# Table robot for bottle refill cabinets

**Who and why**
- A firm rents refill cabinets to hair-care shops. Each needs a six-axis table robot with a gripper. It takes a customer's bottle, turns it mouth down for steaming, fills it and hands it back.
- Cabinets move from shop to shop, stand unplugged in store, and get knocked and splashed.

**Volume**
- 1,500 a year.

**Targets**
- Payload 7 kg, gripper included, centred 100 mm beyond the tool flange.
- Reach 717 mm from the waist axis to the wrist centre.
- Every axis turns at 300°/s or more; the waist swings through at least 300°.
- The bottle's mouth returns to the nozzle within 0.5 mm.
- If power fails, neither arm nor bottle drops.
- Position is kept through a year unplugged.
- At most 32 kg with gripper, and safe to hoist.
- The fixed base stays within 215 mm wide and 290 mm deep, without the mating cable plugs.

**Surroundings**
- Steam, shampoo and daily wiping. No wiring for bottles or cloths to catch.
- Wearing drive parts can be changed in the shop, with the robot left on its bench.

**Must fit**
- Bench: four M10 threads on a 165 mm square. From its centre, two 8 mm dowels stand at (82.5, -62) and (-82.5, 62) mm, with y toward the rear.
- Tool flange: ISO 9409-1-31.5-4-M5.
- Bottle: 800 ml, 70 g empty, 244 mm high. Its body widens by 2° a side from 67 mm at the foot to 79 mm under the shoulder.
- Controller: in its own cabinet, 200 V, with two cables to the rear of the base.

**Maker**
- A machine works with a foundry. It makes no motors or reducers, and a foundry mould takes at most 12 chills.

## Design

**1. What the load asks**

The payload weighs 7 x 9.81 = 68.7 N and sits 180 mm beyond the wrist centre: 80 to the flange and 100 beyond. The worst case is the arm stretched out level. A full bottle weighs only about 0.87 kg, so the 7 kg rating sizes the arm and the bottle sizes the grip.

**2. Link lengths**

The shoulder axis (J2) stands 330 mm up and 50 mm in front of the waist (J1). The upper arm is 330 long. The wrist lies 335 ahead of the elbow axis (J3) and 35 above it, so reach is 50 + 330 + √(335² + 35²) = 717 mm. With J2 over the waist, the links would have to be 50 mm longer, and the payload would load J2 with 68.7 x 0.897 = 61.6 N m instead of 68.7 x 0.847 = 58.2.

**3. Forks, so that the wiring has a side of its own**

A link hung on one side is simpler, but gear and wiring then share one centre. At J2 the motor sits on the axis and fills it. I use forks at J2, J3 and J5: the drive on one side, a ball bearing on a hollow hub on the other, and the harness through that hub. At J2 the gear's rollers and the 6713 bearing stand 136 mm apart. The gear locates each joint, and one ring of the far bearing slides.

**4. Where each motor goes**

All axes have bought servomotors with spring-applied brakes and absolute encoders, and strain wave gears with crossed rollers. Planetary gears would add backlash at the nozzle.

- J1: the harness needs the axis, so the gear is hollow and the motor hangs beside it on a belt.
- J2: the 86 mm motor fits on the axis inside the 151 mm drum.
- J3: motor and gear in line are 119 + 37 = 156 mm, too long for a 106 mm elbow. The motor lies across the upper arm and drives by belt.
- J4 (forearm roll): hollow again, with the motor beside it.
- J5 (wrist pitch): its 90 mm motor can't lie in a 58 mm wrist, so it sits in the forearm with a belt.
- J6 (flange): the 70 mm motor sits on the axis in the wrist.

**5. Torque and speed**

Rated torque is motor x belt x gear x 0.8, or the gear's own limit if that is lower. Holding figures include estimated link weights.

| Axis | Needed to hold, N m | Rated, N m | °/s |
|---|---|---|---|
| J1 | none | 72 | 450 |
| J2 | 106 | 117 (motor 1.91 x 80 x 0.8 = 122) | 360 |
| J3 | 53 | 60 (motor 1.27 x 80 x 0.8 = 81) | 415 |
| J4 | 14.4 | 0.32 x 1.3 x 50 x 0.8 = 16.6 | 550 |
| J5 | 14.4 | 0.32 x 25/28 x 80 x 0.8 = 18.3 | 545 |
| J6 | centred load: none | 0.255 x 50 x 0.8 = 10.2 | 780 |

J6 can hold 7 kg up to 10.2 / 68.7 = 148 mm beside its axis. J2's torque passes by friction under eight M6 screws: 8 x 9 kN x 0.15 x 25 mm = 270 N m, against a peak of 213. Its dowel only clocks the joint.

**6. Seven aluminium castings**

The links are closed boxes full of seats and bosses. Die casting can't form their undercut rooms with plain steel cores, and milling from solid wastes most of the block. Sand casting in A356 with cores suits 1,500 sets. Nominal walls are 4.5 mm. Twelve chills to a mould don't reach every heavy boss, so risers feed some of them, and the forearm's tool-socket boss is cored.

The upper arm is split lengthwise. The J2 motor is 110 mm across its corners, and the openings at the drum's ends narrow to 80 and 73 mm, so it has to enter from the split.

**7. Steam and knocks**

- Lip seals and face seals close the joints. Tool flange and seal ring are stainless steel, as are the screws in the steam, except the plug in the shoulder cap, which must become stainless too.
- Apart from the shoulder's drive side, which has an aluminium cap, the side openings and the elbow have ABS covers, 2.5 mm thick (the battery cover 2). Under all but the elbow's, a 1.5 mm foam gasket is squeezed to 1 mm, and a steel sleeve at each screw sets that gap and bears the clamping force.
- One forearm cover fits both sides, turned half round.
- The shoulder has four M8 hoisting threads.

**8. Holding a tapered bottle**

A bought electric gripper closes with 100 N, both fingers together, and has a brake. At an assumed friction of 0.3 that holds 30 N, against 0.87 x 9.81 = 8.5 N for a full bottle at rest. At 450°/s and full reach the waist throws it outward with 0.87 x 0.976 x 7.85² = 52 N, more than friction alone holds. The fingers reach 16 mm past the bottle's middle and help; how much is to be tested. Until then the controller must cap the waist at 300°/s with a bottle, which makes 23 N. The acetal fingers each carry two rubber cords that lean with the 2° taper. Each finger opens by 9 mm, so the bottle can leave forwards past the tips. Adapter and bracket join gripper and flange.

**9. Wiring that twists**

Single cores without a common sheath run up inside the arm, with a clip or tie on every link from base to forearm. Laid untwisted at mid-range, J3's run twists most: 137.5° over 0.282 m = 488° a metre. On a 1.3 mm core that shears the skin by 8.5 rad/m x 0.65 mm = 0.6 %. Only the gripper's lead runs outside, in a free loop for J5 and J6. One spare air line runs to the forearm.

**10. Making**

- Castings: sand cast, milled, and painted with their seats masked.
- Covers: injection moulded. Gaskets: die-cut closed-cell EPDM.
- Motor plates, J4 tube guide, bottom plate, lid and connector plate: laser-cut sheet.
- Hubs, driven pulleys, shoulder cap, cable tubes, seal ring, tool flange, J6 motor flange and adapter: turned.
- J3 input shaft: C45, hardened under its seal and ground.
- Bracket: sawn from aluminium angle. Fingers: sawn and milled. Battery board: etched FR4.
- Bought: motors, gears, belts, motor pulleys, bearings, seals, connectors, cells and gripper.

**11. Assembly**

1. Press the J1 stop pins and the output dowels into the bare links; seals go in as each joint is built. The output screws later draw those dowels into the gears, so pressing them in puts no load on the rollers. J2's dowel slides in by hand.
2. Fit the J1 gear, belt and motor to the base, then screw on the shoulder through its top opening.
3. Build the elbow with its J3 and J4 gears. Fit the J2 drive and the elbow to the upper arm, then the J3 motor, and close the arm.
4. Lower the arm into the shoulder and push in the hubs from outside.
5. Add the forearm, wrist, J5 drive and J6 drive.
6. Thread and clip the harness, set the zeros and close the covers. Each belt is already tensioned when its motor is fitted.
7. Bolt the robot down, then fit the gripper and fingers.

**12. Check against the brief**

- Payload 7 kg: by estimate every axis holds it within its rating, but J2's 106 of 117 N m is too close to rest on estimated link weights. The links must be weighed and the sum redone; above 117, J2 needs a larger drive or lighter links. Moving it at full speed is to be tested.
- Reach: met, 717 mm.
- Speed: met, slowest axis 360°/s. Waist swing: met, 340°.
- Return within 0.5 mm: to be tested.
- Power failure: brakes on all six axes and the gripper; to be tested with full load.
- A year unplugged: 0.2 mA x 8,760 h = 1.75 Ah. Two lithium cells of about 2.4 Ah each cover it; to be tested.
- Mass: within 32 kg by estimate, to be weighed. The links add up to about 28.7 kg, which is 2.3 over my own budget of 26.4.
- Hoisting: four M8 threads, to be proof-loaded. They sit 190 mm up and 80 mm apart front to rear, so a folded pose that balances between them, and lifting eyes fit for a sideways pull, are to be worked out.
- Base: met, 190 x 258 mm.
- Bench, flange, bottle and controller interfaces: met, with four 11 mm holes on a 165 mm square, 8 mm dowel holes at (82.5, -62) and (-82.5, 62), four M5 on a 31.5 mm circle, fingers shaped for the bottle's 75 mm where they grip, and two rear receptacles.
- Steam and splash: to be tested.
- No wiring to catch: missed in one place, the gripper's lead. A smooth, washable jacket must enclose wrist and lead together, from forearm to gripper; its fit is to be tested, and may cost J6 some travel, but not the half turn that sets the bottle mouth down.
- Drive parts changed on the bench: missed for J1, whose motor and belt lie above the bottom plate and whose gear lies under the shoulder, and for the J2 motor and the J2 and J3 gears, which are reached only with the arm lifted out. The J1 and J4 belts also ring the harness, so its contacts must be released. J1's motor, belt and gear need an opening in the bench below the bottom plate, since the motor plate hangs from the gear; the buyer has to allow it. I also ask the buyer: may a fitter swap the whole arm, and lift off the shoulder for the J1 gear, with the base left bolted down?

Still open:
- J4 and J6 have software limits only. If an overrun can tear the harness or the gripper's lead, that axis needs a stop.
- Replacing the J2 motor or the J3 gear means lifting the arm out and opening it. If the buyer refuses, the arm must be redrawn to open in place.
- The shoulder's J1 floor, the base and the elbow may hold small shrinkage voids. The first castings are sectioned there; voids in a loaded section call for another riser.

**13. A waist that can overrun its stops**

The J1 stop pins give way in a crash and can't absorb a full-speed swing, so the arm could strike someone. Buffered stops must replace them, sized from the energy at 450°/s with 7 kg at full reach; they may use some of the 40° of swing to spare.

The model below has neither these stops nor the jacket, and both hold up its release. The bench opening and the arm swap wait for the buyer's answer. J2's buffers and J3's ball stop need the same energy sum, and must be made larger if they fail it.

design.py (build123d, millimetres) builds the pieces and their assembly, and ends with product, the parts list, where each made piece names the folder of its shop programs. Its other words: bodies: what moves as one, the first standing still; joins: how the copies of a body hold; joints: a tree, each at 0 in the pose drawn; couples: gears, screws, belts and cables; cables: drawn only; order: each copy with the way it comes from, and how far; show: about six seconds of the product at work; stands: false if it is held, hung or bolted down; mounted: what a wall, door or bench holds; part_of: the larger machine; yearly: how many are made in a year; spec: the ratings, loads, sizes and flows of such a product; drives: what moves each axis; tools: tool points with their payload. Part 1 of 5:

FILE: design.py
"""White six-axis table robot, 7 kg payload and 717 mm reach, with an electric gripper and the bottle that it fills."""
from collections import defaultdict, namedtuple
from functools import cache
from math import acos, asin, atan2, cos, degrees, dist, pi, radians, sin, tan

from build123d import *


# ---------------------------------------------------------------- axes
J2_HEIGHT, J2_OFFSET, UPPER_LENGTH, J4_OFFSET, FORE_LENGTH, FLANGE_X = 330, 50, 330, 35, 335, 80
FRONT = -90  # the base's front looks toward -y
POSE = {"J1": -32, "J2": 43, "J3": 38, "J4": 58, "J5": 85, "J6": -8}  # from home: upper arm upright, forearm level
TRAVEL = {"J1": (-170, 170), "J2": (-100, 145), "J3": (-205, 70), "J4": (-190, 190), "J5": (-125, 125), "J6": (-360, 360)}

# Each link has its own frame: x forward, y along the pitch axes toward the drive side, z up.
FRAMES = {"base": Location()}
FRAMES["shoulder"] = Rot(0, 0, FRONT + POSE["J1"])
FRAMES["upper arm"] = FRAMES["shoulder"] * Pos(J2_OFFSET, 0, J2_HEIGHT) * Rot(0, POSE["J2"], 0)
FRAMES["elbow"] = FRAMES["upper arm"] * Pos(0, 0, UPPER_LENGTH) * Rot(0, POSE["J3"], 0)
FRAMES["forearm"] = FRAMES["elbow"] * Pos(FORE_LENGTH, 0, J4_OFFSET) * Rot(POSE["J4"], 0, 0)
FRAMES["wrist"] = FRAMES["forearm"] * Rot(0, -POSE["J5"], 0)
FRAMES["flange"] = FRAMES["wrist"] * Rot(POSE["J6"], 0, 0)
J2_AXIS, J3_AXIS, J4_AXIS = (J2_OFFSET, J2_HEIGHT), (0, UPPER_LENGTH), (0, J4_OFFSET)  # on the shoulder, upper arm and elbow

# ---------------------------------------------------------------- general sizes
WALL, STOCK, DRAFT = 4.5, 2, 1.2  # castings
COVER_WALL, GASKET, FOAM = 2.5, 1, 1.5  # mouldings; the gap under them, and the sheet that is squeezed into it
FIT, SLIP, TIGHT, LEAD_IN = 0.04, 0.02, 0.01, 0.5  # on the diameter: a pilot's clearance, that of a ring that slides, a seat's interference; the chamfer at a seat's mouth
PITCH = {3: 0.5, 4: 0.7, 5: 0.8, 6: 1, 8: 1.25, 10: 1.5, 16: 1.5}
CLEARANCE = {3: 3.4, 4: 4.5, 5: 5.5, 6: 6.6, 10: 11}
# Each axis has its zero: scales on J1 and J2, and on the others two grooves that line up. They tell the motor's turn, and its encoder the rest.
J1_SCALE, J2_SCALE, SCALE_THICK, TICK_PITCH, MARK = (40, 5), (26, 4.5), 0.8, 2, 1.5

# ---------------------------------------------------------------- shapes that all pieces are drawn with
# A face is a way and a level, such as ("+Y", 85); places on it are the two other coordinates in the order x, y, z.
WAYS = {"+X": Vector(1, 0, 0), "-X": Vector(-1, 0, 0), "+Y": Vector(0, 1, 0), "-Y": Vector(0, -1, 0), "+Z": Vector(0, 0, 1), "-Z": Vector(0, 0, -1)}
CENTRE = [(0, 0)]


def spot(face, u=0, v=0):
    """The point at (u, v) on a face."""
    xyz = [u, v]
    xyz.insert("XYZ".index(face[0][1]), face[1])
    return Vector(*xyz)


def lifted(face, by):
    """The face that lies so much further out."""
    return face[0], face[1] + (by if face[0][0] == "+" else -by)


def polar(r, angle, centre=(0, 0)):
    return centre[0] + r * cos(radians(angle)), centre[1] + r * sin(radians(angle))


def ring(count, across, first=None, centre=(0, 0)):
    """A bolt circle; it straddles the first axis unless the first angle is given."""
    first = 180 / count if first is None else first
    return [polar(across / 2, first + k * 360 / count, centre) for k in range(count)]


def about(place, places):
    return [(place[0] + u, place[1] + v) for u, v in places]


def paired(places):
    """Places, and their twins across the first axis."""
    return [*places, *[(u, -v, *rest) for u, v, *rest in reversed(places) if v]]


def corners(u0, u1, v0, v1, r):
    """The four circles of a rectangle with round corners."""
    return [(u0 + r, v0 + r, r), (u1 - r, v0 + r, r), (u1 - r, v1 - r, r), (u0 + r, v1 - r, r)]


def inset(circles, by):
    return [(u, v, r - by) for u, v, r in circles]


def wrap(circles):
    """Start, middle and end of each arc of a band drawn anticlockwise round circles; a negative radius is a hollow."""
    normals = [degrees(atan2(b[1] - a[1], b[0] - a[0]) - acos((a[2] - b[2]) / dist(a[:2], b[:2]))) for a, b in zip(circles, [*circles[1:], circles[0]])]
    arcs = []
    for k, (u, v, r) in enumerate(circles):
        sweep = (normals[k] - normals[k - 1]) % 360 - (360 if r < 0 else 0)
        arcs.append([polar(r, normals[k - 1] + sweep * part, (u, v)) for part in (0, 0.5, 1)])
    return arcs


def outline(face, circles):
    """That band as a wire on a face."""
    if len(circles) == 1:
        return Wire.make_circle(circles[0][2], Plane(spot(face, *circles[0][:2]), z_dir=WAYS[face[0]]))
    arcs = [[spot(face, *p) for p in arc] for arc in wrap(circles)]
    return Wire([edge for arc, after in zip(arcs, [*arcs[1:], arcs[0]]) for edge in (Edge.make_three_point_arc(*arc), Edge.make_line(arc[2], after[0]))])


def top_edges(solid, way):
    return solid.faces().filter_by(GeomType.PLANE).sort_by(lambda f: f.normal_at().dot(WAYS[way]))[-1].edges()


def pad(face, circles, height, taper=0, edge=0):
    """An outline raised from a face, with draft, and a radius round its top."""
    way = WAYS[face[0]]
    solid = Solid.extrude(Face(outline(face, circles)), way * height)
    if taper:
        solid = solid.draft([f for f in solid.faces() if abs(f.normal_at().dot(way)) < 0.5], Plane(spot(face), z_dir=way), taper)
    return solid.fillet(edge, top_edges(solid, face[0])).solid() if edge else solid


def both_sides(half):
    """A solid that stands on y = 0 and its mirror image, sewn together along the parting."""
    skin = [f for f in half.faces() if abs(f.center().Y) > 0.001]
    return Solid(Shell([*skin, *[f.mirror(Plane.XZ) for f in skin]]))


def pair(solid):
    return [solid, solid.mirror(Plane.XZ)]


def pillow(circles, half_width, edge=0, taper=DRAFT):
    """A side outline, drafted both ways from the parting at y = 0."""
    return both_sides(pad(("+Y", 0), circles, half_width, taper, edge))


def rod(face, place, d, length, d_end=None):
    """A round or tapered bar that stands on a face; a negative length goes into it."""
    at = Plane(spot(face, *place), z_dir=WAYS[face[0]] * (1 if length > 0 else -1))
    return Solid.make_cone(d / 2, d_end / 2, abs(length), at) if d_end else Solid.make_cylinder(d / 2, abs(length), at)


def rods(face, places, d, length, d_end=None):
    return [rod(face, place, d, length, d_end) for place in places]


def spans(face, circles):
    """An outline as Bezier spans, each a list of control points."""
    arcs = wrap(circles) if circles[1:] else [[polar(circles[0][2], angle, circles[0][:2]) for angle in range(0, 361, 90)]]
    out = []
    for (u, v, r), arc, after in zip(circles, arcs, [*arcs[1:], arcs[0]]):
        for a, b in zip(arc, arc[1:]):
            a, b, centre = spot(face, *a), spot(face, *b), spot(face, u, v)
            half = asin((b - a).length / 2 / abs(r))
            tip, pull = centre + ((a + b) / 2 - centre) / cos(half) ** 2, 4 / 3 * tan(half / 2) / tan(half)
            out.append([a, a + (tip - a) * pull, b + (tip - b) * pull, b])
        if circles[1:]:
            out.append([spot(face, *arc[2]), spot(face, *after[0])])
    return out


def faired(way, sections):
    """A smooth loft from the first (level, circles) section to the last; those between guide it, and it never overshoots them."""
    nets = [spans((way, level), circles) for level, circles in sections]
    joins = [nets[0], *[[[(p + q) / 2 for p, q in zip(s, t)] for s, t in zip(a, b)] for a, b in zip(nets[1:-2], nets[2:-1])], nets[-1]]
    sides = [Face.make_bezier_surface(list(rows)) for a, guide, b in zip(joins, nets[1:-1], joins[1:]) for rows in zip(a, guide, b)]
    return Solid(Shell([*sides, *[Face(Wire([Edge.make_bezier(*span) for span in net])) for net in (nets[0], nets[-1])]]))


def turned(profile):
    """A half section of (radius, z) corners, revolved about z."""
    return Solid.revolve(Face(Wire.make_polygon([(r, 0, z) for r, z in profile])), 360, Axis.Z)


def standing(face, place=(0, 0), turn=0):
    """The place of a piece whose z stands on a face, and whose x is turned so far from the face's first axis."""
    return Location(Plane(spot(face, *place), spot(face, *polar(1, turn)) - spot(face), WAYS[face[0]]))


def turned_round(face):
    """The same level, seen from the other side."""
    return {"+": "-", "-": "+"}[face[0][0]] + face[0][1], face[1]


def beyond(face, reach=1000):
    """All that lies outside a face."""
    return pad(face, corners(-reach, reach, -reach, reach, 1), reach)


def join(*solids):
    """Adds solids to the piece that is being built."""
    add(list(solids))


def remove(*solids):
    """Takes solids from the piece that is being built."""
    add(list(solids), mode=Mode.SUBTRACT)


# ---------------------------------------------------------------- machined features
# Each cuts the piece that is being built, and notes itself in CUTS for that piece's programs.
Cut = namedtuple("Cut", "kind face places sizes")
CUTS, POINT = [], 0.182  # the length of a 140 degree drill point, as a share of its diameter


def sunk(kind, face, places, profile, **sizes):
    """A round feature from its half section, with z = 0 on the face."""
    CUTS.append(Cut(kind, face, list(places), sizes))
    remove(*[standing(face, place) * turned(profile) for place in places])


def milled(face, circles, tool, width=None, over=4):
    """A flat inside an outline, under so much stock; width: how far in from the outline there is metal."""
    CUTS.append(Cut("flat", face, circles, dict(tool=tool, width=width, over=over)))
    remove(pad(face, circles, over))


def bored(face, place, d, depth, cored=0, fit=False, over=0, island=0):
    """A bore below a face, from a cored hole or round an island; a fit has a lead-in, on the island if there is one."""
    r, inner = d / 2, island / 2
    mouth = [(r, -LEAD_IN), (r + LEAD_IN, 0)] if fit and not island else [(r, over)]
    crown = [(inner - LEAD_IN, 0), (inner, -LEAD_IN)] if fit and island else [(inner, over)]
    sunk("bore", face, [place], [(inner, -depth), (r, -depth), *mouth, *crown], d=d, depth=depth, cored=cored, fit=fit, over=over, island=island)


def drilled(face, places, d, depth):
    sunk("drill", face, places, [(0, -depth), (d / 2, -depth), (d / 2, 0), (0, 0)], d=d, depth=depth)


def spot_faced(face, places, d, over):
    """A flat seat at a face, sunk through so much metal."""
    sunk("seat", face, places, [(0, 0), (d / 2, 0), (d / 2, over), (0, over)], d=d, over=over)


def reamed(face, places, d, depth):
    sunk("ream", face, places, [(0, -depth - 1 - POINT * d), (d / 2 - 0.1, -depth - 1), (d / 2 - 0.1, -depth), (d / 2, -depth), (d / 2, 0), (0, 0)], d=d, depth=depth)


def tapped(face, places, size, depth):
    """A thread of that depth; its core hole goes two pitches further."""
    r, core, end = size / 2, (size - PITCH[size]) / 2, -depth - 2 * PITCH[size]
    sunk("tap", face, places, [(0, end - 2 * POINT * core), (core, end), (core, -depth), (r, -depth), (r, 0), (0, 0)], d=size, depth=depth)


def back_faced(face, place, d, bore, over):
    """A flat that looks away from the spindle, cut through its own bore."""
    CUTS.append(Cut("back", turned_round(face), [place], dict(d=d, bore=bore, over=over)))
    remove(rod(face, place, d, over))


def slanted(at, d, depth):
    """A hole drilled down the z of a place."""
    CUTS.append(Cut("slant", None, [at], dict(d=d, depth=depth)))
    remove(at * rod(("+Z", 0), (0, 0), d, -depth))


def seal_groove(face, seal, place=(0, 0)):
    """The seat of a face seal, round a bore that it leaves whole."""
    outside, _, across = seal
    bored(face, place, outside, SEAL_DEPTH, island=outside - 2 * across - 1)


def zero_mark(face, start, end, depth):
    """A groove that lines up with its partner on the next link when their axis stands at zero."""
    milled(lifted(face, -depth), [(*start, MARK / 2), (*end, MARK / 2)], MARK, over=depth + 0.5)


# ---------------------------------------------------------------- bought drive units
# Strain wave gears, z = 0 on the output face. Diameters: output, bearing, flange, back, cup, bore, input shaft.
# Depths: bearing from and to, flange from and to, whole length, end of the input shaft. Bolt circles: places and thread.
# In the output, the dowel that clocks the link and the way for grease; J5 and J6 are greased for life. Posts for a motor plate. A way out for old grease.
Gear = namedtuple("Gear", "output bearing flange back cup bore shaft nose width flange_from flange_to length shaft_end housing_bolts housing_size output_bolts output_size pin grease posts drain", defaults=[None, (), None])
PIN_HOLE = [(31.5 / 2, 0)]  # ISO 9409-1-31.5-4-M5
J1_GEAR = Gear(80, 90, 112, 88, 64, 29, 38, 2.5, 18, 20, 30, 46, 60.5, ring(8, 102), 5, ring(8, 56), 5, (28, 0), (-28, 0), [polar(38, angle) for angle in (15, 165, 235, 305)])
J2_GEAR = Gear(80, 92, 112, 90, 80, 14, 24, 7, 19, 12, 22, 43, 0, ring(8, 103), 5, ring(8, 50), 6, (25, 0), (0, 28))
J3_GEAR = Gear(60, 68, 84, 68, 62, 12, 20, 2.5, 14, 12, 20, 37, 0, ring(8, 76), 4, ring(8, 48), 5, (24, 0), (0, -24), drain=(0, 24))
J4_GEAR = Gear(54, 62, 79, 62, 44, 19, 25, 2.5, 14, 12, 20, 38, 52.5, ring(8, 71), 4, ring(8, 42), 4, (21, 0), (-19, 0), [polar(26.5, angle) for angle in (-25, 45, 135, 205)])
J5_GEAR = Gear(40, 48, 62, 38, 42, 0, 8, 2.5, 9, 13.5, 17.5, 22, 34, ring(8, 55), 3, ring(8, 30, 0)[1:], 4, PIN_HOLE[0])
J6_GEAR = J5_GEAR._replace(bearing=46, bore=8, shaft=16, flange_from=8.5, shaft_end=0, output_bolts=ring(6, 14), output_size=3, pin=(-PIN_HOLE[0][0], 0))
PIN_DEPTH, GREASE_WAY, O_RING, O_RING_GAP = 6, 3, 1.5, 1.2  # of a dowel in an output; the way's diameter; a cord, and the gap that it seals between two faces
PIN_PROUD, J5_PIN_PROUD = 5, 3  # how far that dowel stands out of its link; the wrist's has to pass between the forearm's ears
# Servomotors, z = 0 on the flange. Across: frame, its corners, body, brake, encoder, pilot, shaft. Lengths: flange, stator, brake, encoder, shaft.
Motor = namedtuple("Motor", "name frame corner body brake_d encoder_d pilot shaft bolts size flange stator brake encoder shaft_length encoder_side")
MOTOR_600 = Motor("600 W", 90, 110, 88, 80, 30, 80, 14, ring(4, 100), 5, 8, 55, 19, 12, 21, 180)
MOTOR_400 = Motor("400 W", 80, 103, 78, 70, 30, 70, 14, ring(4, 90), 6, 8, 50, 24, 14, 22, 180)
MOTOR_400_SLIM = Motor("400 W slim", 60, 78, 60, 52, 40, 50, 14, ring(4, 70), 5, 7, 73, 28, 18, 25, 0)
MOTOR_100 = Motor("100 W", 40, 52.5, 38, 38, 34, 30, 8, ring(4, 46), 4, 5, 48, 24, 18, 22, 0)
MOTOR_80 = MOTOR_100._replace(name="80 W", encoder_d=38, stator=40, brake=17, encoder=13, shaft_length=11)
DIRECT_MOTORS = MOTOR_600, MOTOR_80  # a cam sits on their shaft's flat; the others have a key for their pulley
END_SCREWS = {14: (5, 16), 12: (5, 12), 8: (3, 10)}  # by shaft: they hold the cams on the shafts of J2, J3 and J6
PLUG, ENCODER_PLUG, TOOL_LINE_PLUG, SOCKET_DEPTH = (11, 7, 8), 7, 9, 3  # power: across, along the motor, high; the others are round, so that none fits another's socket
# Parallel keys, DIN 6885 A, by shaft: width and height, and depth in the shaft. The two hollow shafts take a smaller one.
KEYS, MOTOR_KEY, GEAR_KEY, KEY_ROOM = {8: (2, 1.2), 12: (4, 2.5), 14: (5, 3), 25: (3, 1.8), 38: (4, 2.5)}, 14, 8, 0.3
# Belt stages, HTD 3M: teeth of the motor's pulley and of the driven one, the belt's width and its length.
# Where motor and gear face each other, each pulley has one flange, on its own side, so that the motor slides into the belt.
Stage = namedtuple("Stage", "driver driven width length facing")
J1_STAGE, J3_STAGE, J4_STAGE, J5_STAGE = Stage(40, 64, 9, 276, True), Stage(36, 36, 9, 435, False), Stage(30, 39, 6, 180, True), Stage(28, 25, 6, 309, False)
PULLEY_FLANGE, OVERHANG = 1.5, 0.5  # of a driven pulley; how far a shaft ends beyond its pulley or key
BELT_PITCH, PITCH_LINE, BELT_BACK, GROOVE_D, GROOVE_DEPTH, PULLEY_WIDTH = 3, 0.38, 1.2, 2, 1.3, 9.5
SLOT, STANDOFF, FLAT = 2, 20, 0.5  # the travel of a motor plate each way, and its posts; the flat on a shaft
MOTORS = {"J1": MOTOR_400, "J2": MOTOR_600, "J3": MOTOR_400_SLIM, "J4": MOTOR_100, "J5": MOTOR_100, "J6": MOTOR_80}
PLATES = {joint: motor.size for joint, motor in MOTORS.items()}  # a motor plate is as thick as the screws in it
# Ball bearings: bore, outside, width.
BEARINGS = {"6713": (65, 80, 7), "6808": (40, 52, 7), "6806": (30, 42, 7), "6001": (12, 28, 8)}
# Hollow hubs that carry the far side of each fork: flange, spigot and its length, the bearing's distance, bore, whether the inner ring slides, and the wall and length of the plastic sleeve that the harness turns in.
# The gear locates each joint, so one ring of the far bearing is pressed to a shoulder, and the other slides and has room to float.
Hub = namedtuple("Hub", "flange spigot spigot_length reach bearing bore bolts size slides sleeve")
HUB_FLANGE = 4
J2_HUB = Hub(88, 68, 9.5, 10.5, "6713", 60, ring(6, 78), 4, True, (1.5, 23))
J3_HUB = Hub(64, 44, 12, 13, "6808", 34, ring(6, 55, 0), 4, True, (1, 25))
J5_HUB = Hub(60, 43, 11, 12, "6806", 24, ring(4, 52), 3, False, (1, 19))
# Face seals, pressed in one link with their lip on a machined face of the next: outside, the gap that the lip bridges, and the section's width. Each fork has one round its far bearing, too.
J3_SEAL, J4_SEAL, J5_SEAL = (86, 2, 5.5), (81, 1, 5.5), (56, 2, 5.5)
J2_FAR_SEAL, J3_FAR_SEAL, J5_FAR_SEAL = (93, 2, 4.5), (72, 2, 4.5), (56, 2, 4.5)
SEAL_DEPTH, LIP_PRESS = 3.5, 0.3  # of their seats; how far a free lip reaches beyond its face
BUFFER, BUFFER_STUD = (20, 15, 6), 9  # J2's two buffers: across, high, thread; they are met just past its range

# ---------------------------------------------------------------- base
FOOT, FOOT_HEIGHT, BASE_HEIGHT, BARREL = 190, 15, 170, (186, 174)
ANCHORS = [(x * 82.5, y * 82.5) for x in (-1, 1) for y in (-1, 1)]
FOOT_PINS = [(82.5, -62), (-82.5, 62)]  # for two dowels of 8 in the bench
COLLAR_D, SLEEVE_D, COLLAR_TOP, DECK_D = 143, 146, 180, 136  # the seal runs on a ground sleeve round the collar
STOP_RADIUS, STOP_PIN, STOP_DEPTH, STOP_BOSS = 62, (10, 45), 19, (20, 25)  # the two pins meet 170.7 degrees each way
BASE_STOP, SHOULDER_STOP = (-STOP_RADIUS, 0), (0, STOP_RADIUS)
BOX_WIDTH, BOX_HEIGHT, REAR = 136, 138, ("+Y", 138)  # connector box
PANEL_SCREWS = [(x, z) for x in (-56, 56) for z in (16, 69, 122)]
AIR_INLET, EARTH, BOARD_AT, BOARD = (-43, 92), (43, 92), (0, 92), (70, 44, 1.6)
# Flange receptacles: place, flange, its screws' square, shell, rear body, the contacts' diameter and pitch, and how many stand in each ring round the middle one.
Receptacle = namedtuple("Receptacle", "at flange square shell body contact pitch rings")
MAIN_PLUG = Receptacle((22, 38), 50.8, 39.7, 44.5, 40, 1.6, 5.5, (6, 12, 18))  # MIL-DTL-5015 shell 28
SIGNAL_PLUG = Receptacle((-28, 38), 33.3, 27, 30, 26, 0.8, 2.4, (6, 12, 18, 18))  # MIL-DTL-38999 shell 17
BASE_EARTH, OUTER_EARTH = (("-Z", 13), (41, 112)), (("+X", 67), (112, 18))  # inside and outside, on one boss
BOARD_HOLES = [(x, y) for x in (-31, 31) for y in (-18, 18)]
BOTTOM, BOTTOM_PLATE = ("-Z", 4.5), [(0, 0, 84), (50, 124, 9), (-50, 124, 9)]
BOTTOM_SCREWS = [polar(79, -135), polar(79, -45), polar(79, 15), (30, 129), (-30, 129), polar(79, 165)]
HATCH, HATCH_OUTLINE = ("+X", 87), corners(-38, 38, 19, 127, 8)
HATCH_SCREWS = [(y, z) for y in (-31, 31) for z in (27, 119)]
CELLS_AT, CELL_BOX, CELL_BOX_SCREWS = (0, 73), (36, 58, 16), [(0, 37), (0, 109)]
J1_OUTPUT, J1_MOTOR = ("-Z", 196), (0, 59)
J1_SEAT = ("+Z", J1_OUTPUT[1] - J1_GEAR.flange_to)
CLIP_POST, CLIP_POST_LENGTH = (-18, 13), 90  # under the J1 motor plate
BASE_SCALE = ("+X", 84.5), (0, 167)

# ---------------------------------------------------------------- shoulder
SKIRT, UNDERSIDE, J1_HEADS = ("-Z", BASE_HEIGHT + 1), ("-Z", 194), ("+Z", 204)
J1_SEAL = (SLEEVE_D, 158, 6)
EAR_RADIUS, EAR_GAP, SHOULDER_HALF, SADDLE = 63, 78, 115, 240
BOWL = [(160, -2, 82), (205, 6, 103), (250, 23, 119), (320, 60, 158), (400, 90, 190)]  # z, centre, radius
EAR_EDGE = [(0, -2), (86, 0), (98, 0.5), (112, 9), (SHOULDER_HALF, 14)]  # y, and how far the outline has drawn in
HOISTS, HOIST_FACE = [(40, 190), (-40, 190)], 100
LID, LID_D, LID_SCREWS = ("+Z", SADDLE - 2.5), 90, ring(4, 82)
CAP, CAP_D, CAP_SCREWS = ("+Y", SHOULDER_HALF - 4), 94, ring(4, 78, centre=J2_AXIS)
J2_OUTPUT, J2_HEADS, J2_PILOT, J2_BOSS = ("-Y", 77), ("+Y", 87), 38, 64
CENTRING_HUB = (14, 6)  # its spigot and flange
SKIRT_SCALE, EAR_SCALE = (("+Y", 84), (0, 174)), (("+X", J2_OFFSET + 61.5), (80.5, J2_HEIGHT))
REAR_BUFFER = ("+Z", 242), (-34, 46)
SIDE_RIM, SIDE_OUTLINE = ("-Y", -97), [(12, 258, 43), (*J2_AXIS, 61)]
SIDE_SCREWS = [polar(56, angle, J2_AXIS) for angle in (-20, 62, 145)] + [polar(38, angle, (12, 258)) for angle in (170, 315)]
J2_HUB_SEAT, J2_SEAL_LAND, J2_LAND_D = ("-Y", -86), ("+Y", -77.5), 97
SHOULDER_WEB, SHOULDER_CLIP, SHOULDER_EARTH = ("-Y", -85.5), (5, 277), (-9, 268)

# ---------------------------------------------------------------- upper arm
DRUM_D, DRUM_END, SPLIT, ARM_RIM, FORK_GAP, FORK_BOSS = 127, 75.5, -32, 86, 70, 55
POD = [(-6, 160, 44), (*J3_AXIS, 43)]
# y; x, z and radius of the lower end; the front at the waist; the radius at the elbow
ARM_ROWS = [(0, 0, 0, 61.5, 41, 46), (38, 0, 0, 60, 40, 45), (53, -1, 8, 56, 39.5, 44.6), (60, -3, 62, 52, 39.2, 44.3), (65, -4, 108, 49.5, 39, 44.1), (76, -5.5, 141, 46, 38.6, 43.7), (88, -6, 160, 44.1, 38.1, 43.1)]
SCOOP = [(58, 62, 30), (110, 40, 60), (170, 30, 85), (235, 26, 80)]  # z, deepest x, radius
ARM_COVER_TOP, FAR_COVER_TOP = 107.5, 114
J2_SEAL, J2_DRAIN, DRUM_SCALE = (J2_GEAR.output, 115, 5), (("+X", 59.5), [(67.5, 13)]), (("+X", 60.5), (73.25, 0))  # old grease leaves behind the seal
FRONT_BUFFER = ("+X", 32), (-65, 124)
ARM_COVER_SCREWS = [(12, 364), (36, 304), (31, 158), (-43, 158), (-37, 304)]
DRUM_SCREWS, DRIVER_HOLE, SEALING_CAP = [(53, 0), (0, -53), (-53, 0)], 9, (10, 4)  # the driver reaches them through the drum's end, and a cap then shuts each hole
SPLIT_SCREWS, SPLIT_HEADS, SPLIT_PINS = [*DRUM_SCREWS, (20, 188), (-34, 188)], ("-Y", -44), [(40, 85), (-46, 85)]
J2_SEAT, J2_MOTOR = ("+Y", J2_OUTPUT[1] - J2_GEAR.flange_to), ("+Y", 31)
J3_OUTPUT, J3_HEADS, J3_MOTOR, J3_PLATE = ("-Y", 57), ("+Y", 67), (-7, 167), ("+Y", 78)
J3_PLATE_SCREWS = [(-6, 130), (15, 207), (-29, 207)]
J3_BEARINGS, J3_PULLEY, J3_SHAFT, J3_SCREW_SUNK = (57, 76), 89, (27, 98), 3  # where they start along y; the cam's screw lies under its hub's end
J3_BEARINGS_END, J3_SPACER = J3_BEARINGS[1] + BEARINGS["6001"][2], J3_BEARINGS[1] - J3_BEARINGS[0] - BEARINGS["6001"][2]
J3_SHAFT_SEAL, J3_COLLAR, J3_KEY = (15, 24, 5), 10, 3  # the lip seal in the gear's output runs on the shaft's collar of that length; the key's middle along the teeth
INNER_SPACER, OUTER_SPACER = (12.1, 16), (24, 27.9)  # ground to length as a pair
END_WASHER, CLAMP_SCREW = (4.3, 18, 2), (4, 12)  # they clamp pulley, inner rings and spacer against the collar
J3_HUB_SEAT = ("-Y", -66)
ARM_WEB, ARM_CLIP, ARM_EARTH = ("-Y", -80), (-18, 240), (-22, 272)
STOP_RIB, J3_ZERO = (-77, -141), 28  # the rib's ends, which the elbow's stop meets just past its range; the zero marks

# ---------------------------------------------------------------- elbow
ELBOW_FRONT, ELBOW_SIDE, HOOD_SEAM, HOOD_FOOT = ("+X", 100), 53, 73, -40
# z, rear, half width, rear corner radius, how far the front has drawn in
ELBOW_ROWS = [(-52, -69, 54.6, 24, -1.6), (20, -63, 53.7, 26, -0.7), (50, -54, 53.3, 28, -0.3), (72, -37, 53, 28, 0), (81, -20, 48, 26, 0.6), (85, -2, 37, 22, 3)]
HOOD_TOP, HOOD_SCREWS = ("+Z", 75), [(88, 37), (88, -37), (57, 0)]
HOOD_REAR, HOOD_REAR_SCREWS = ("+Z", -38), [(-56, 29), (-56, -29)]
J3_SEAT = ("+Y", J3_OUTPUT[1] - J3_GEAR.flange_to)
J3_STOP, J3_STOP_D, J3_STOP_PIN, J3_STOP_DEPTH = (62, 5), 14, (10, 24), 13  # a urethane ball on a steel pin
ELBOW_SCREW, ELBOW_FLAT = (25, 43), [(25, -15, 20), (70, 0, 24), (22, 26, 20)]
ELBOW_POST, HARNESS_POST, ELBOW_EARTH = (-19, 39), 50, (("+Z", 58), (38, -40))  # the post stands on the J4 motor plate
GUIDE_POSTS, GUIDE_BUSH = about(J4_AXIS, J4_GEAR.posts[1:3]), (17, 19, 24, 1)  # the guide for the tube's free end; its bush: bore, outside, flange and its thickness
ELBOW_RIM, HOOD_RIM, SEAM_FOAM = -1.1, 0.5, 2.2  # from the seam; the strip between them
J4_OUTPUT, J4_MOTOR, J4_RING = ("-X", 103), (0, J4_OFFSET - 38), 89
J4_SEAT = ("+X", J4_OUTPUT[1] - J4_GEAR.flange_to)

# ---------------------------------------------------------------- forearm
FORE_END, FORE_RIM, FORE_GAP, FORE_BOSS, FORE_FLANGE = ("-X", ELBOW_FRONT[1] + 1 - FORE_LENGTH), 51, 36.5, 31, 9.5
FORE_OUTLINE = paired([(FORE_END[1] + 5, -43, 5), (-110, -8, 40), (0, 0, 41.5)])
FORE_SCREWS = paired([(-226, -40.5), (-111, -40.5), (0, -36), (36, 0)])
FORE_PANEL, FORE_HOLES = 13, [(-15, 23), (-15, -23)]
J4_HEADS, TIE_POST, TIE, CROTCH, CROTCH_HOLE, CROTCH_PAD = ("+X", -224), (0, -13.5), ("+X", -184), -68, 52, 6
J5_OUTPUT, J5_MOTOR, J5_PLATE, J5_PULLEY = ("+Y", 27.5), (-115, 0), ("+Y", 39), 51.5
J5_SEAT = ("+Y", J5_OUTPUT[1] + J5_GEAR.flange_from)
J5_PLATE_SCREWS = [(J5_MOTOR[0] + x, z) for x in (-12, 12) for z in (-29, 29)]
J5_HUB_SEAT, J5_LAND_D, J5_THREADS = ("-Y", -41), 60, 7  # the threads in both ears are blind, so that the seals' lips run on whole faces
FORE_WEB, FORE_CLIP, FORE_EARTH = ("-Y", -43), (-56, 8), (-52, -18)
FORE_TOP, TOOL_SOCKET, AIR_OUTLET, TOP_CLIP = ("+Z", 47.5), (-132, 0), (-170, -30), (-206, 6)
SOCKET_CORE = 11  # the tool socket's boss is cored before it is drilled

# ---------------------------------------------------------------- wrist, gripper and bottle
WRIST_HALF, HEAD_D, HEAD_FROM, HEAD_TO, J5_HEADS = 29, 70, 42.5, 54, ("-Y", 23)
J6_OUTPUT, J6_MOTOR = ("-X", 70), ("+X", 45)
RING_D, RING_TO, RING_HEADS, J6_SEAL = 69, 75, ("+X", 74), (40, 47, 4)  # the screws' heads stand proud of the ring
TOOL_FACE, TOOL_PILOT, TOOL_RECESS, TOOL_SCREWS = ("+X", FLANGE_X), 40, 20, ring(4, 31.5)  # ISO 9409-1-31.5-4-M5
FLANGE_HEADS, TOOL_PIN_DEPTH = ("+X", 73), 6.5  # its own screws stand under the recess
ANGLE, LEG_SCREWS = (40, 60, 6), [(x, z) for x in (104, 118) for z in (-12, 12)]  # the bracket's section
GRIPPER_FROM, GRIPPER_TO, GRIPPER_WIDTH, GRIPPER_HEIGHT, GUIDE_TO, JAW_FACE = 90, 183, 60, 39, 192, ("+X", 199)
JAW, JAW_SCREWS, JAW_HEADS, JAW_TRAVEL = (4, 20), [(12, -7), (12, 7)], ("+X", 206), (-3, 9)
FINGER_HEIGHT, FINGER_TIP, FINGER_BACK = 26, 275, 45
BOTTLE_X, BOTTLE_GRIP, BOTTLE_TAPER, CRADLE = 259, 37.4, 2, 37.8  # its radius at the fingers' top
BOTTLE_LEVELS = (-95, 74, 95, 106, 132, 149)  # foot, band, shoulder, throat, collar and mouth
CORD, CORD_PRESS, CORD_ANGLES = 4, 0.3, (75, 120)  # two rubber cords in each finger lie along the bottle's taper

# ---------------------------------------------------------------- castings
# Each is its skin, with stock on the machined faces, less its room, which sand cores form.
@cache
def base_skin():
    floor = ("+Z", -STOCK)
    with BuildPart() as skin:
        join(pad(floor, corners(-FOOT / 2, FOOT / 2, -FOOT / 2, FOOT / 2, 9), FOOT_HEIGHT + STOCK + 0.5, DRAFT, 1.5))
        barrel = rod(floor, (0, 0), BARREL[0], BASE_HEIGHT + 2 * STOCK, BARREL[1])
        join(barrel.fillet(6, top_edges(barrel, "+Z")))
        join(rod(("+Z", BASE_HEIGHT), (0, 0), COLLAR_D + 3.6, COLLAR_TOP - BASE_HEIGHT + STOCK, COLLAR_D + 3.1))
        join(pad(floor, corners(-BOX_WIDTH / 2, BOX_WIDTH / 2, 20, REAR[1] + 4.5, 8), BOX_HEIGHT + STOCK, DRAFT, 4))
        join(pad(floor, corners(-94.2, 0, -30, 30, 7), 142, DRAFT, 3))  # rating plate pad
        join(pad(floor, corners(0, 92.5, -43, 43, 5), 133, DRAFT, 2))  # battery hatch pad
    return skin.part


@cache
def base_room():
    ledge, deck = ("+Z", 12), J1_SEAT[1] - 12
    with BuildPart() as room:
        join(pad(ledge, [(0, 0, BARREL[0] / 2 - WALL - 0.5)], deck + 7 - ledge[1], 2, 6))
        remove(rod(("+Z", deck), (0, 0), J1_GEAR.flange + 3, 8, J1_GEAR.flange + 9), rod(J1_SEAT, BASE_STOP, STOP_BOSS[0], -STOP_BOSS[1]))
        join(pad(ledge, corners(-BOX_WIDTH / 2 + WALL, BOX_WIDTH / 2 - WALL, 20, REAR[1] - 5, 6), BOX_HEIGHT - WALL - ledge[1], DRAFT, 4))
        join(pad(ledge, corners(-89.5, 0, -24, 24, 6), 122, DRAFT, 3))
        remove(pad(lifted(HATCH, -5), corners(-45, 45, 5, 133, 5), 10))
        join(pad(("+Z", -STOCK), [(0, 0, 74), (42, 116, 8), (-42, 116, 8)], 16))
        join(rod(("+Z", deck - 1), (0, 0), J1_GEAR.back - 2 * STOCK, 20), rod(lifted(J1_SEAT, STOCK), (0, 0), DECK_D - 2 * STOCK, COLLAR_TOP - J1_SEAT[1]))
        join(pad(lifted(REAR, -12), corners(-49, 49, 17, 118, 6), 20) & base_skin())
        wide, high = CELL_BOX[0] / 2 + 1.5, CELL_BOX[1] / 2 + 1.5
        join(pad(lifted(HATCH, -12), corners(-wide, wide, CELLS_AT[1] - high, CELLS_AT[1] + high, 3), 20) & base_skin())
        remove(*rods(lifted(REAR, -13), PANEL_SCREWS, 12, 13), *rods(lifted(HATCH, -12), HATCH_SCREWS + CELL_BOX_SCREWS, 10, 12))
        remove(pad(lifted(BASE_EARTH[0], 1.5), [(*BASE_EARTH[1], 7), (BOX_WIDTH / 2, BASE_EARTH[1][1], 7)], -13))
    return room.part


def make_base():
    top = ("+Z", COLLAR_TOP)
    with BuildPart() as base:
        join(base_skin())
        remove(base_room())
        milled(("-Z", 0), corners(-110, 110, -110, 158, 32), 63, width=100, over=5)
        milled(BOTTOM, inset(BOTTOM_PLATE, -0.5), 16, width=20, over=BOTTOM[1])
        tapped(BOTTOM, BOTTOM_SCREWS, 4, 9.5)
        drilled(("-Z", 0), ANCHORS, CLEARANCE[10], FOOT_HEIGHT + 1)
        reamed(("-Z", 0), FOOT_PINS, 8, 10)
        for (face, place), seat, depth in ((BASE_EARTH, 15, 7), (OUTER_EARTH, 10, 9)):
            spot_faced(face, [place], seat, 2)
            tapped(face, [place], 4, depth)
        milled(top, [(0, 0, 100)], 63, width=40, over=3)
        bored(top, (0, 0), 184, COLLAR_TOP - BASE_HEIGHT, fit=True, island=COLLAR_D)
        bored(top, (0, 0), DECK_D, COLLAR_TOP - J1_SEAT[1], cored=J1_GEAR.back - 2 * STOCK)
        bored(J1_SEAT, (0, 0), J1_GEAR.back, 13, cored=J1_GEAR.back - 2 * STOCK, fit=True)
        tapped(J1_SEAT, J1_GEAR.housing_bolts, J1_GEAR.housing_size, 14)
        reamed(J1_SEAT, [BASE_STOP], STOP_PIN[0], STOP_DEPTH)
        spot_faced(("+Z", FOOT_HEIGHT), ANCHORS, 21, 1)
        milled(REAR, corners(-80, 80, -12, 150, 32), 63, width=63, over=5)
        tapped(REAR, PANEL_SCREWS, 4, 8)
        milled(HATCH, corners(-54, 54, FOOT_HEIGHT + 1.5, 134, 10), 20, over=6)
        tapped(HATCH, HATCH_SCREWS, 4, 8)
        tapped(HATCH, CELL_BOX_SCREWS, 3, 7)
        milled(BASE_SCALE[0], corners(-28, 28, BASE_SCALE[1][1] - 3, BASE_HEIGHT + 4, 4), 8, over=3)
    return base.part


def shoulder_form(wall):
    """The bowl that rises from J1 and the two ears that lean forward from it, with the fork still filled."""
    def side(by):
        foot = SKIRT[1] - 2.5 + min(by, 3) + by / 20 - 2 * wall
        return [(-94 + by, foot + 1, 1), (86 - by, foot + 1, 1), (57, 196, 24 - by), (89, 234, -22 - by), (*J2_AXIS, EAR_RADIUS - by), (-66, 246, -22 - by), (-68, 194, 26 - by)]
    ears = both_sides(faired("+Y", [(y and y - wall * (y > 100), side(by + wall)) for y, by in EAR_EDGE]))
    return ears & faired("+Z", [(z, [(x, 0, r - 1.1 * wall)]) for z, x, r in BOWL])


def shoulder_fork(wall=0):
    """The room between the ears, over a saddle that slopes off to the front and rear."""
    saddle = [(-135, 226, 26), (-42, SADDLE - 25, -25), (33, SADDLE - 25, -25), (121.5, 191, 26), (121.5, 400, 26), (-135, 400, 26)]
    return pillow(inset(saddle, -wall), EAR_GAP + wall, 22 + wall)


@cache
def shoulder_skin():
    with BuildPart() as skin:
        join(shoulder_form(0))
        remove(beyond(lifted(SIDE_RIM, STOCK)))
        for way in (1, -1):
            join(*rods(("+Y" if way > 0 else "-Y", 60 * way), HOISTS, 32, HOIST_FACE + 1 - 60, 17))
    return skin.part


@cache
def shoulder_gap():
    """The fork and the seat of the J2 scale, less the bosses for the gear, the far seal and the rear buffer."""
    with BuildPart() as gap:
        join(shoulder_fork(), pad(EAR_SCALE[0], corners(EAR_GAP - 5, EAR_SCALE[1][0] + 2.5, J2_HEIGHT - 18, J2_HEIGHT + 18, 1), 6))
        remove(rod(lifted(J2_OUTPUT, 1.5), J2_AXIS, J2_BOSS, -5), rod(lifted(J2_SEAL_LAND, 1.5), J2_AXIS, J2_LAND_D, -5), rod(lifted(REAR_BUFFER[0], 1.5), REAR_BUFFER[1], BUFFER[0], -6))
    return gap.part


@cache
def shoulder_room():
    with BuildPart() as room:
        join(shoulder_form(WALL))
        remove(shoulder_fork(WALL), beyond(lifted(SIDE_RIM, -7)), beyond(lifted(SKIRT, -7)))
        remove(rod(lifted(UNDERSIDE, 1.5), (0, 0), 2 * STOP_RADIUS + 16, -13), rod(("+Z", 197), (0, 0), 240, WALL + 0.5))  # floor on the J1 gear
        remove(rod(lifted(SKIRT, -8), (0, 0), 200, 4), rod(lifted(LID, -7), (0, 0), LID_D + 6, 10), rod(UNDERSIDE, SHOULDER_STOP, STOP_BOSS[0], -STOP_BOSS[1]))
        remove(rod(lifted(J2_HEADS, 1.5), J2_AXIS, 78, -12), rod(lifted(CAP, -7), J2_AXIS, CAP_D + 20, 12))
        join(pad(lifted(SIDE_RIM, -8), inset(SIDE_OUTLINE, 10), 8 + STOCK))
        remove(rod(lifted(J2_HUB_SEAT, 1.5), J2_AXIS, J2_HUB.flange + 2, -10), *rods(lifted(SHOULDER_WEB, 1), [SHOULDER_CLIP, SHOULDER_EARTH], 12, -10))
        remove(*rods(("+Y", 78), HOISTS, 18, 26), *rods(("-Y", -78), HOISTS, 18, 26))
        remove(rod(*REAR_BUFFER, BUFFER[0] - 2, -17), pad(lifted(SKIRT, -7), corners(-22, 22, 78, 100, 2), -4.5))
        join(rod(lifted(SKIRT, 6), (0, 0), J1_SEAL[1] - 2 * STOCK - 2, -17), rod(lifted(J1_HEADS, -15), (0, 0), 24, 20), rod(lifted(LID, -10), (0, 0), 72, 16))
        join(rod(("+Y", 70), J2_AXIS, J2_PILOT - 2 * STOCK, 22), rod(("+Y", 95), J2_AXIS, 66, SHOULDER_HALF - 95), rod(("-Y", -70), J2_AXIS, J2_HUB.spigot - 2 * STOCK, 20))
    return room.part


def make_shoulder():
    with BuildPart() as shoulder:
        join(shoulder_skin())
        remove(shoulder_gap())
        remove(shoulder_room())
        milled(SKIRT, [(0, 0, 112)], 63, width=50, over=5.5)
        bored(SKIRT, (0, 0), J1_SEAL[1], J1_SEAL[2] + 1, cored=J1_SEAL[1] - 2 * STOCK - 2, fit=True)
        bored(UNDERSIDE, (0, 0), 2 * STOP_RADIUS + 20, 0, cored=24, over=2)
        bored(UNDERSIDE, (0, 0), J1_GEAR.output, J1_OUTPUT[1] - UNDERSIDE[1], cored=24, fit=True)
        bored(J1_OUTPUT, (0, 0), J1_GEAR.bore - 1, 10, cored=24)
        drilled(J1_OUTPUT, J1_GEAR.output_bolts, CLEARANCE[5], 10)
        reamed(J1_OUTPUT, [J1_GEAR.pin], 5, 5)
        tapped(J1_OUTPUT, [J1_GEAR.grease], 4, 11.5)
        reamed(UNDERSIDE, [SHOULDER_STOP], STOP_PIN[0], STOP_DEPTH)
        bored(LID, (0, 0), LID_D + 0.6, 0, cored=72, over=4.5)
        spot_faced(J1_HEADS, J1_GEAR.output_bolts, 10.5, 2)
        spot_faced(J1_HEADS, [J1_GEAR.grease], 8, 2)
        spot_faced(REAR_BUFFER[0], REAR_BUFFER[1:], BUFFER[0] + 1, 2)
        tapped(REAR_BUFFER[0], REAR_BUFFER[1:], BUFFER[2], 11)
        tapped(LID, LID_SCREWS, 3, 9)
        bored(CAP, J2_AXIS, CAP_D + 0.6, 0, cored=66, over=10)
        bored(J2_HEADS, J2_AXIS, J2_BOSS + 1, 0, cored=J2_PILOT - 2 * STOCK, over=2)
        bored(J2_HEADS, J2_AXIS, J2_PILOT, 13, cored=J2_PILOT - 2 * STOCK, fit=True)
        back_faced(J2_OUTPUT, J2_AXIS, J2_BOSS + 1, J2_PILOT, 2)
        drilled(J2_HEADS, about(J2_AXIS, J2_GEAR.output_bolts), CLEARANCE[6], 13)
        drilled(J2_HEADS, about(J2_AXIS, [J2_GEAR.grease]), GREASE_WAY, 13)
        reamed(J2_HEADS, about(J2_AXIS, [J2_GEAR.pin]), 5, 13)
        tapped(CAP, CAP_SCREWS, 4, 9)
        milled(SKIRT_SCALE[0], corners(-27, 27, SKIRT[1] - 4, SKIRT_SCALE[1][1] + 3, 4), 8, over=6)
        milled(SIDE_RIM, [(-40, 232, 20), (70, 232, 20), (*J2_AXIS, 70)], 20, over=3)
        bored(J2_HUB_SEAT, J2_AXIS, J2_HUB.flange + 4, 0, cored=J2_HUB.spigot - 2 * STOCK, over=2)
        bored(J2_HUB_SEAT, J2_AXIS, J2_HUB.spigot, 11, cored=J2_HUB.spigot - 2 * STOCK, fit=True)
        back_faced(J2_SEAL_LAND, J2_AXIS, J2_LAND_D + 1, J2_HUB.spigot, 2)
        tapped(J2_HUB_SEAT, about(J2_AXIS, J2_HUB.bolts), J2_HUB.size, 10.5)
        tapped(SIDE_RIM, SIDE_SCREWS, 4, 9)
        spot_faced(SHOULDER_WEB, [SHOULDER_CLIP, SHOULDER_EARTH], 14, 2)
        tapped(SHOULDER_WEB, [SHOULDER_CLIP, SHOULDER_EARTH], 4, 9.5)
        for face in (("+Y", HOIST_FACE), ("-Y", -HOIST_FACE)):
            spot_faced(face, HOISTS, 21, 2)
            tapped(face, HOISTS, 8, 14)
    return shoulder.part


def arm_form(wall):
    """The trunk of the upper arm, which widens from the drum to the two covers, with the fork still filled."""
    rows = [(y - wall * (40 < y < 80), x, z, r, front, end, wall + 1.5 * (wall > 0 and y > 80)) for y, x, z, r, front, end in ARM_ROWS]
    trunk = both_sides(faired("+Y", [(y, inset([(x, z, r), (front + 300, 215, -300), (*J3_AXIS, end)], by)) for y, x, z, r, front, end, by in rows]))
    drum = both_sides(rod(("+Y", 0), (0, 0), DRUM_D - 2 * wall, DRUM_END + STOCK - 1.5 * wall, DRUM_D - 3.2 - 2 * wall))
    return trunk + drum


def arm_scoop(wall=0):
    """The hollow in the front, into which the forearm folds."""
    return faired("+Z", [(z - wall, [(x + r, 0, r + wall)]) for z, x, r in SCOOP])


def arm_fork(wall=0):
    """The room between the ears; its front falls away under the folded forearm."""
    return pillow(inset([(-78, 213, 20), (0, 193, -30), (14, 214, -6), (65, 135, 20), (72, 400, 20), (-78, 400, 20)], -wall), FORK_GAP + wall, 12 + wall)


@cache
def arm_skin():
    return arm_form(0)


@cache
def arm_gap():
    """The fork, less the bosses round J3 and the rib that the elbow's stop meets at both ends."""
    stop_ends = [polar(62, angle, J3_AXIS) for angle in STOP_RIB]
    with BuildPart() as gap:
        join(arm_fork())
        remove(rod(("+Y", FORK_BOSS - 1.5), J3_AXIS, 86, 20), rod(("-Y", 1.5 - FORK_BOSS), J3_AXIS, 86, 20))
        remove(pad(("+Y", FORK_BOSS + 2), [(*stop_ends[1], 5), (*stop_ends[0], 5), (0, UPPER_LENGTH - 25, 8)], 16) & arm_skin())
    return gap.part

@cache
def arm_room():
    with BuildPart() as room:
        join(arm_form(WALL))
        remove(arm_fork(WALL))
        remove(arm_scoop(WALL))
        remove(rod(lifted(J2_MOTOR, -STOCK), (0, -14), 140, 50), rod(("+Y", 53), (0, 0), 128, 30), rod(("-Y", -65.5), (0, 0), 100, 20))  # ends of the drum
        remove(*rods(("-Y", -68), DRUM_SCREWS, SEALING_CAP[0] + 6, 6))
        join(rod(lifted(J2_MOTOR, -3), (0, 0), MOTOR_600.pilot - 2 * STOCK, 12), rod(lifted(J2_MOTOR, 5), (0, 0), J2_GEAR.back - 2 * STOCK, 26), rod(lifted(J2_SEAT, STOCK), (0, 0), J2_GEAR.flange - 2 * STOCK, DRUM_END - J2_SEAT[1]))
        join(rod(("-Y", -60), (0, 0), BEARINGS[J2_HUB.bearing][1] - 7, DRUM_END + STOCK - 60))
        join(rod(lifted(J3_HEADS, 1), J3_AXIS, 72, 12), rod(lifted(J3_HUB_SEAT, 1.5), J3_AXIS, 72, 12), rod(("-Y", -50), J3_AXIS, J3_HUB.spigot - 2 * STOCK, 20))
        remove(rod(J3_HEADS, J3_AXIS, 37, ARM_RIM + 1.5 - J3_HEADS[1]))
        join(rod(("+Y", 50), J3_AXIS, 22, ARM_RIM + STOCK - 50))
        remove(pad(lifted(J3_PLATE, 1.5), corners(-60, 60, 201, 224, 4), -10), pad(lifted(J3_PLATE, 1.5), corners(-13, 1, 100, 135.5, 5), -10))
        remove(*rods(("+Y", ARM_RIM - 14), ARM_COVER_SCREWS, 10, 20), *rods(("-Y", 14 - ARM_RIM), ARM_COVER_SCREWS, 10, 20), *rods(lifted(ARM_WEB, 1), [ARM_CLIP, ARM_EARTH], 12, -10))
        remove(rod(lifted(FRONT_BUFFER[0], -5), FRONT_BUFFER[1], BUFFER[0] + 9, 20), rod(*FRONT_BUFFER, 14, -16))
        for x, z in SPLIT_SCREWS + SPLIT_PINS:
            out = (x * 1.25, z * 1.25) if z <= 0 else (x + (22 if x > 0 else -22), z)
            remove(pad(lifted(SPLIT_HEADS, 1), [(x, z, 6.5), (*out, 7)], -30))
    return room.part


def arm_casting(rest):
    """The upper arm as cast, less all that lies outside a face."""
    join(arm_skin())
    remove(beyond(rest))
    remove(arm_gap())
    remove(arm_scoop())
    remove(arm_room())


SPLIT_OUTLINE = [(0, 0, 80), (30, 225, 32), (-42, 225, 32)]


def make_upper_arm():
    split, rim, end, ear = ("-Y", SPLIT), ("+Y", ARM_RIM), ("+Y", DRUM_END), ("-Y", FORK_BOSS)
    outside, ports = BEARINGS["6001"][1], about(J3_AXIS, [J3_GEAR.grease, J3_GEAR.drain])
    with BuildPart() as arm:
        arm_casting(lifted(split, STOCK))
        milled(rim, inset(POD, -8), 40, width=40, over=3)
        milled(end, [(0, 0, 68)], 20, width=20, over=3)
        bored(end, (0, 0), J2_GEAR.flange + 0.6, DRUM_END - J2_SEAT[1], cored=J2_GEAR.back - 2 * STOCK)
        bored(end, (0, 0), J2_SEAL[1], J2_SEAL[2], cored=J2_GEAR.flange, fit=True)
        bored(J2_SEAT, (0, 0), J2_GEAR.back, J2_GEAR.length - J2_GEAR.flange_to + 0.3, cored=MOTOR_600.pilot - 2 * STOCK, fit=True)
        tapped(J2_SEAT, J2_GEAR.housing_bolts, J2_GEAR.housing_size, 12)
        spot_faced(lifted(J2_SEAT, -12), MOTOR_600.bolts, CLEARANCE[MOTOR_600.size], 12)
        tapped(lifted(J2_SEAT, -12), MOTOR_600.bolts, MOTOR_600.size, 16)
        bored(rim, J3_AXIS, 40, 0, cored=22, over=2)
        bored(rim, J3_AXIS, outside - 4, ARM_RIM - J3_BEARINGS_END + 1, cored=22)
        spot_faced(J3_HEADS, about(J3_AXIS, J3_GEAR.output_bolts), 9.5, 2)
        spot_faced(J3_HEADS, ports, 8, 2)
        tapped(J3_HEADS, ports, 4, 12)
        drilled(J3_HEADS, about(J3_AXIS, J3_GEAR.output_bolts), CLEARANCE[5], 14)
        milled(J3_PLATE, corners(-38, 25, 195, 228, 5), 10, over=2)
        milled(J3_PLATE, corners(-16, 4, 120, 142, 9), 12, over=ARM_RIM - J3_PLATE[1])
        tapped(J3_PLATE, J3_PLATE_SCREWS, 4, 10.5)
        tapped(rim, ARM_COVER_SCREWS, 4, 8)
        milled(DRUM_SCALE[0], corners(DRUM_SCALE[1][0] - 2.5, DRUM_END + 4, -18, 18, 3), 6, over=2)
        spot_faced(*J2_DRAIN, 8, 3)
        tapped(*J2_DRAIN, 4, 8)
        milled(split, SPLIT_OUTLINE, 63, width=63, over=3)
        milled(turned_round(J2_MOTOR), corners(-46, 46, -46, 46, 20), 20, width=20, over=3)
        bored(turned_round(J2_MOTOR), (0, 0), MOTOR_600.pilot, 4, cored=MOTOR_600.pilot - 2 * STOCK, fit=True)
        bored(ear, J3_AXIS, 90, 0, cored=22, over=2)
        bored(ear, J3_AXIS, J3_GEAR.output, J3_OUTPUT[1] - FORK_BOSS, cored=22, fit=True)
        bored(J3_OUTPUT, J3_AXIS, outside - TIGHT, J3_BEARINGS_END - J3_OUTPUT[1], cored=22, fit=True)  # one seat for both bearings, in line with the gear's pilot
        reamed(J3_OUTPUT, about(J3_AXIS, [J3_GEAR.pin]), 5, 5)
        zero_mark(ear, polar(42.5, J3_ZERO, J3_AXIS), polar(45, J3_ZERO, J3_AXIS), 3)
        tapped(split, SPLIT_SCREWS, 5, 12)
        reamed(split, SPLIT_PINS, 5, 8)
    return arm.part


def make_upper_arm_side():
    split, rim, end = ("+Y", SPLIT), ("-Y", -ARM_RIM), ("-Y", -DRUM_END)
    outside, width = BEARINGS[J2_HUB.bearing][1:]
    with BuildPart() as side:
        arm_casting(lifted(split, STOCK))
        milled(split, SPLIT_OUTLINE, 63, width=63, over=3)
        drilled(split, SPLIT_SCREWS, CLEARANCE[5], 14)
        reamed(split, SPLIT_PINS, 5, 9)
        bored(("+Y", -FORK_BOSS), J3_AXIS, 90, 0, cored=J3_HUB.spigot - 2 * STOCK, over=2)
        milled(rim, inset(POD, -8), 40, width=40, over=3)
        milled(end, [(0, 0, 68)], 20, width=36, over=3)
        bored(end, (0, 0), outside - TIGHT, width, cored=outside - 7, fit=True)
        seal_groove(end, J2_FAR_SEAL)
        spot_faced(SPLIT_HEADS, SPLIT_SCREWS, DRIVER_HOLE, DRUM_END + SPLIT_HEADS[1])
        for place in DRUM_SCREWS:
            bored(end, place, *SEALING_CAP, fit=True)
        bored(J3_HUB_SEAT, J3_AXIS, J3_HUB.flange + 1, 0, cored=J3_HUB.spigot - 2 * STOCK, over=ARM_RIM + J3_HUB_SEAT[1])
        bored(J3_HUB_SEAT, J3_AXIS, J3_HUB.spigot, 12, cored=J3_HUB.spigot - 2 * STOCK, fit=True)
        tapped(J3_HUB_SEAT, about(J3_AXIS, J3_HUB.bolts), J3_HUB.size, 13)
        tapped(rim, ARM_COVER_SCREWS, 4, 8)
        spot_faced(ARM_WEB, [ARM_CLIP, ARM_EARTH], 14, 2)
        tapped(ARM_WEB, [ARM_CLIP, ARM_EARTH], 4, 6)
        spot_faced(FRONT_BUFFER[0], FRONT_BUFFER[1:], BUFFER[0] + 2, 14)
        tapped(FRONT_BUFFER[0], FRONT_BUFFER[1:], BUFFER[2], 11)
    return side.part


def elbow_form(wall, front=ELBOW_FRONT[1]):
    """The elbow with its hood: upright sides, a round back and a crown."""
    def plan(rear, half, r, drawn_in):
        return inset(paired([(rear + r, r - half, r), (62, 24 - half, 24), (front - drawn_in - 9, 16 - half, 9)]), wall)
    return faired("+Z", [(z - wall * (z > 75), plan(*row)) for z, *row in ELBOW_ROWS])


def hood_side(gap, half_width=62):
    """All that lies over and behind the seam between the elbow and its hood."""
    seam = [(-92, HOOD_FOOT + 4, 4), (-54, HOOD_FOOT + 4, 4), (-16, 12, -31), (-17, HOOD_SEAM - 5, -5), (114, HOOD_SEAM + 4, 4), (114, 100, 4), (-92, 100, 4)]
    return pillow(inset(seam, gap), half_width)


def elbow_side(wall):
    """The elbow seen along J3; its chin rounds off toward the sides."""
    rows = [(0, 0, 0), (30, 0.7, 1), (46, 1.1, 7), (60, 1.5, 26)]  # y, draft, rise of the chin
    return both_sides(faired("+Y", [(y, inset([(-58 - 2 * wall, -38, 9), (0, 0, 50), (94.5, rise - 8, 9), (94.5, 82, 9), (-58 - 2 * wall, 82, 9)], by + wall)) for y, by, rise in rows]))


@cache
def elbow_skin():
    return (elbow_form(0, ELBOW_FRONT[1] + 6) & elbow_side(0)) + pair(rod(("+Y", ELBOW_SIDE - 2), (0, 0), 89, 2 + STOCK, 88))


@cache
def elbow_room():
    with BuildPart() as room:
        join(elbow_form(WALL) & elbow_side(WALL + 0.5))
        join(hood_side(ELBOW_RIM))
        remove(rod(("+X", J4_SEAT[1] - 12), J4_AXIS, J4_RING, 34) & elbow_skin(), rod(lifted(J3_SEAT, -7.5), (0, 0), 94, 30) & elbow_skin(), rod(("-Y", -42), (0, 0), 62, 14))
        remove(rod(("-Y", -45.5), (0, 0), J3_FAR_SEAL[0] + 8, 9))
        remove(pad(lifted(HOOD_TOP, 1.5), corners(51, 76, -6, 6, 5), -10), *rods(lifted(HOOD_TOP, 1.5), HOOD_SCREWS[:2], 10, -17))
        remove(*rods(HOOD_REAR, HOOD_REAR_SCREWS, 11, -5), pad(("+Y", 35), [(40, 3, 10), (*J3_STOP, 10)], 18))
        remove(pad(lifted(ELBOW_EARTH[0], 1.5), [(*ELBOW_EARTH[1], 5.5), (ELBOW_EARTH[1][0], -47, 5.5)], -12))
        join(rod(("+X", 68), J4_AXIS, J4_GEAR.back - 2 * STOCK, 20), rod(lifted(J4_SEAT, STOCK), J4_AXIS, J4_GEAR.flange - 2 * STOCK, 22))
        join(rod(("+Y", 24), (0, 0), J3_GEAR.back - 2 * STOCK, 20), rod(lifted(J3_SEAT, STOCK), (0, 0), J3_GEAR.flange - 2 * STOCK, 17), rod(("-Y", -40), (0, 0), BEARINGS["6808"][1] - 6, 16))
    return room.part
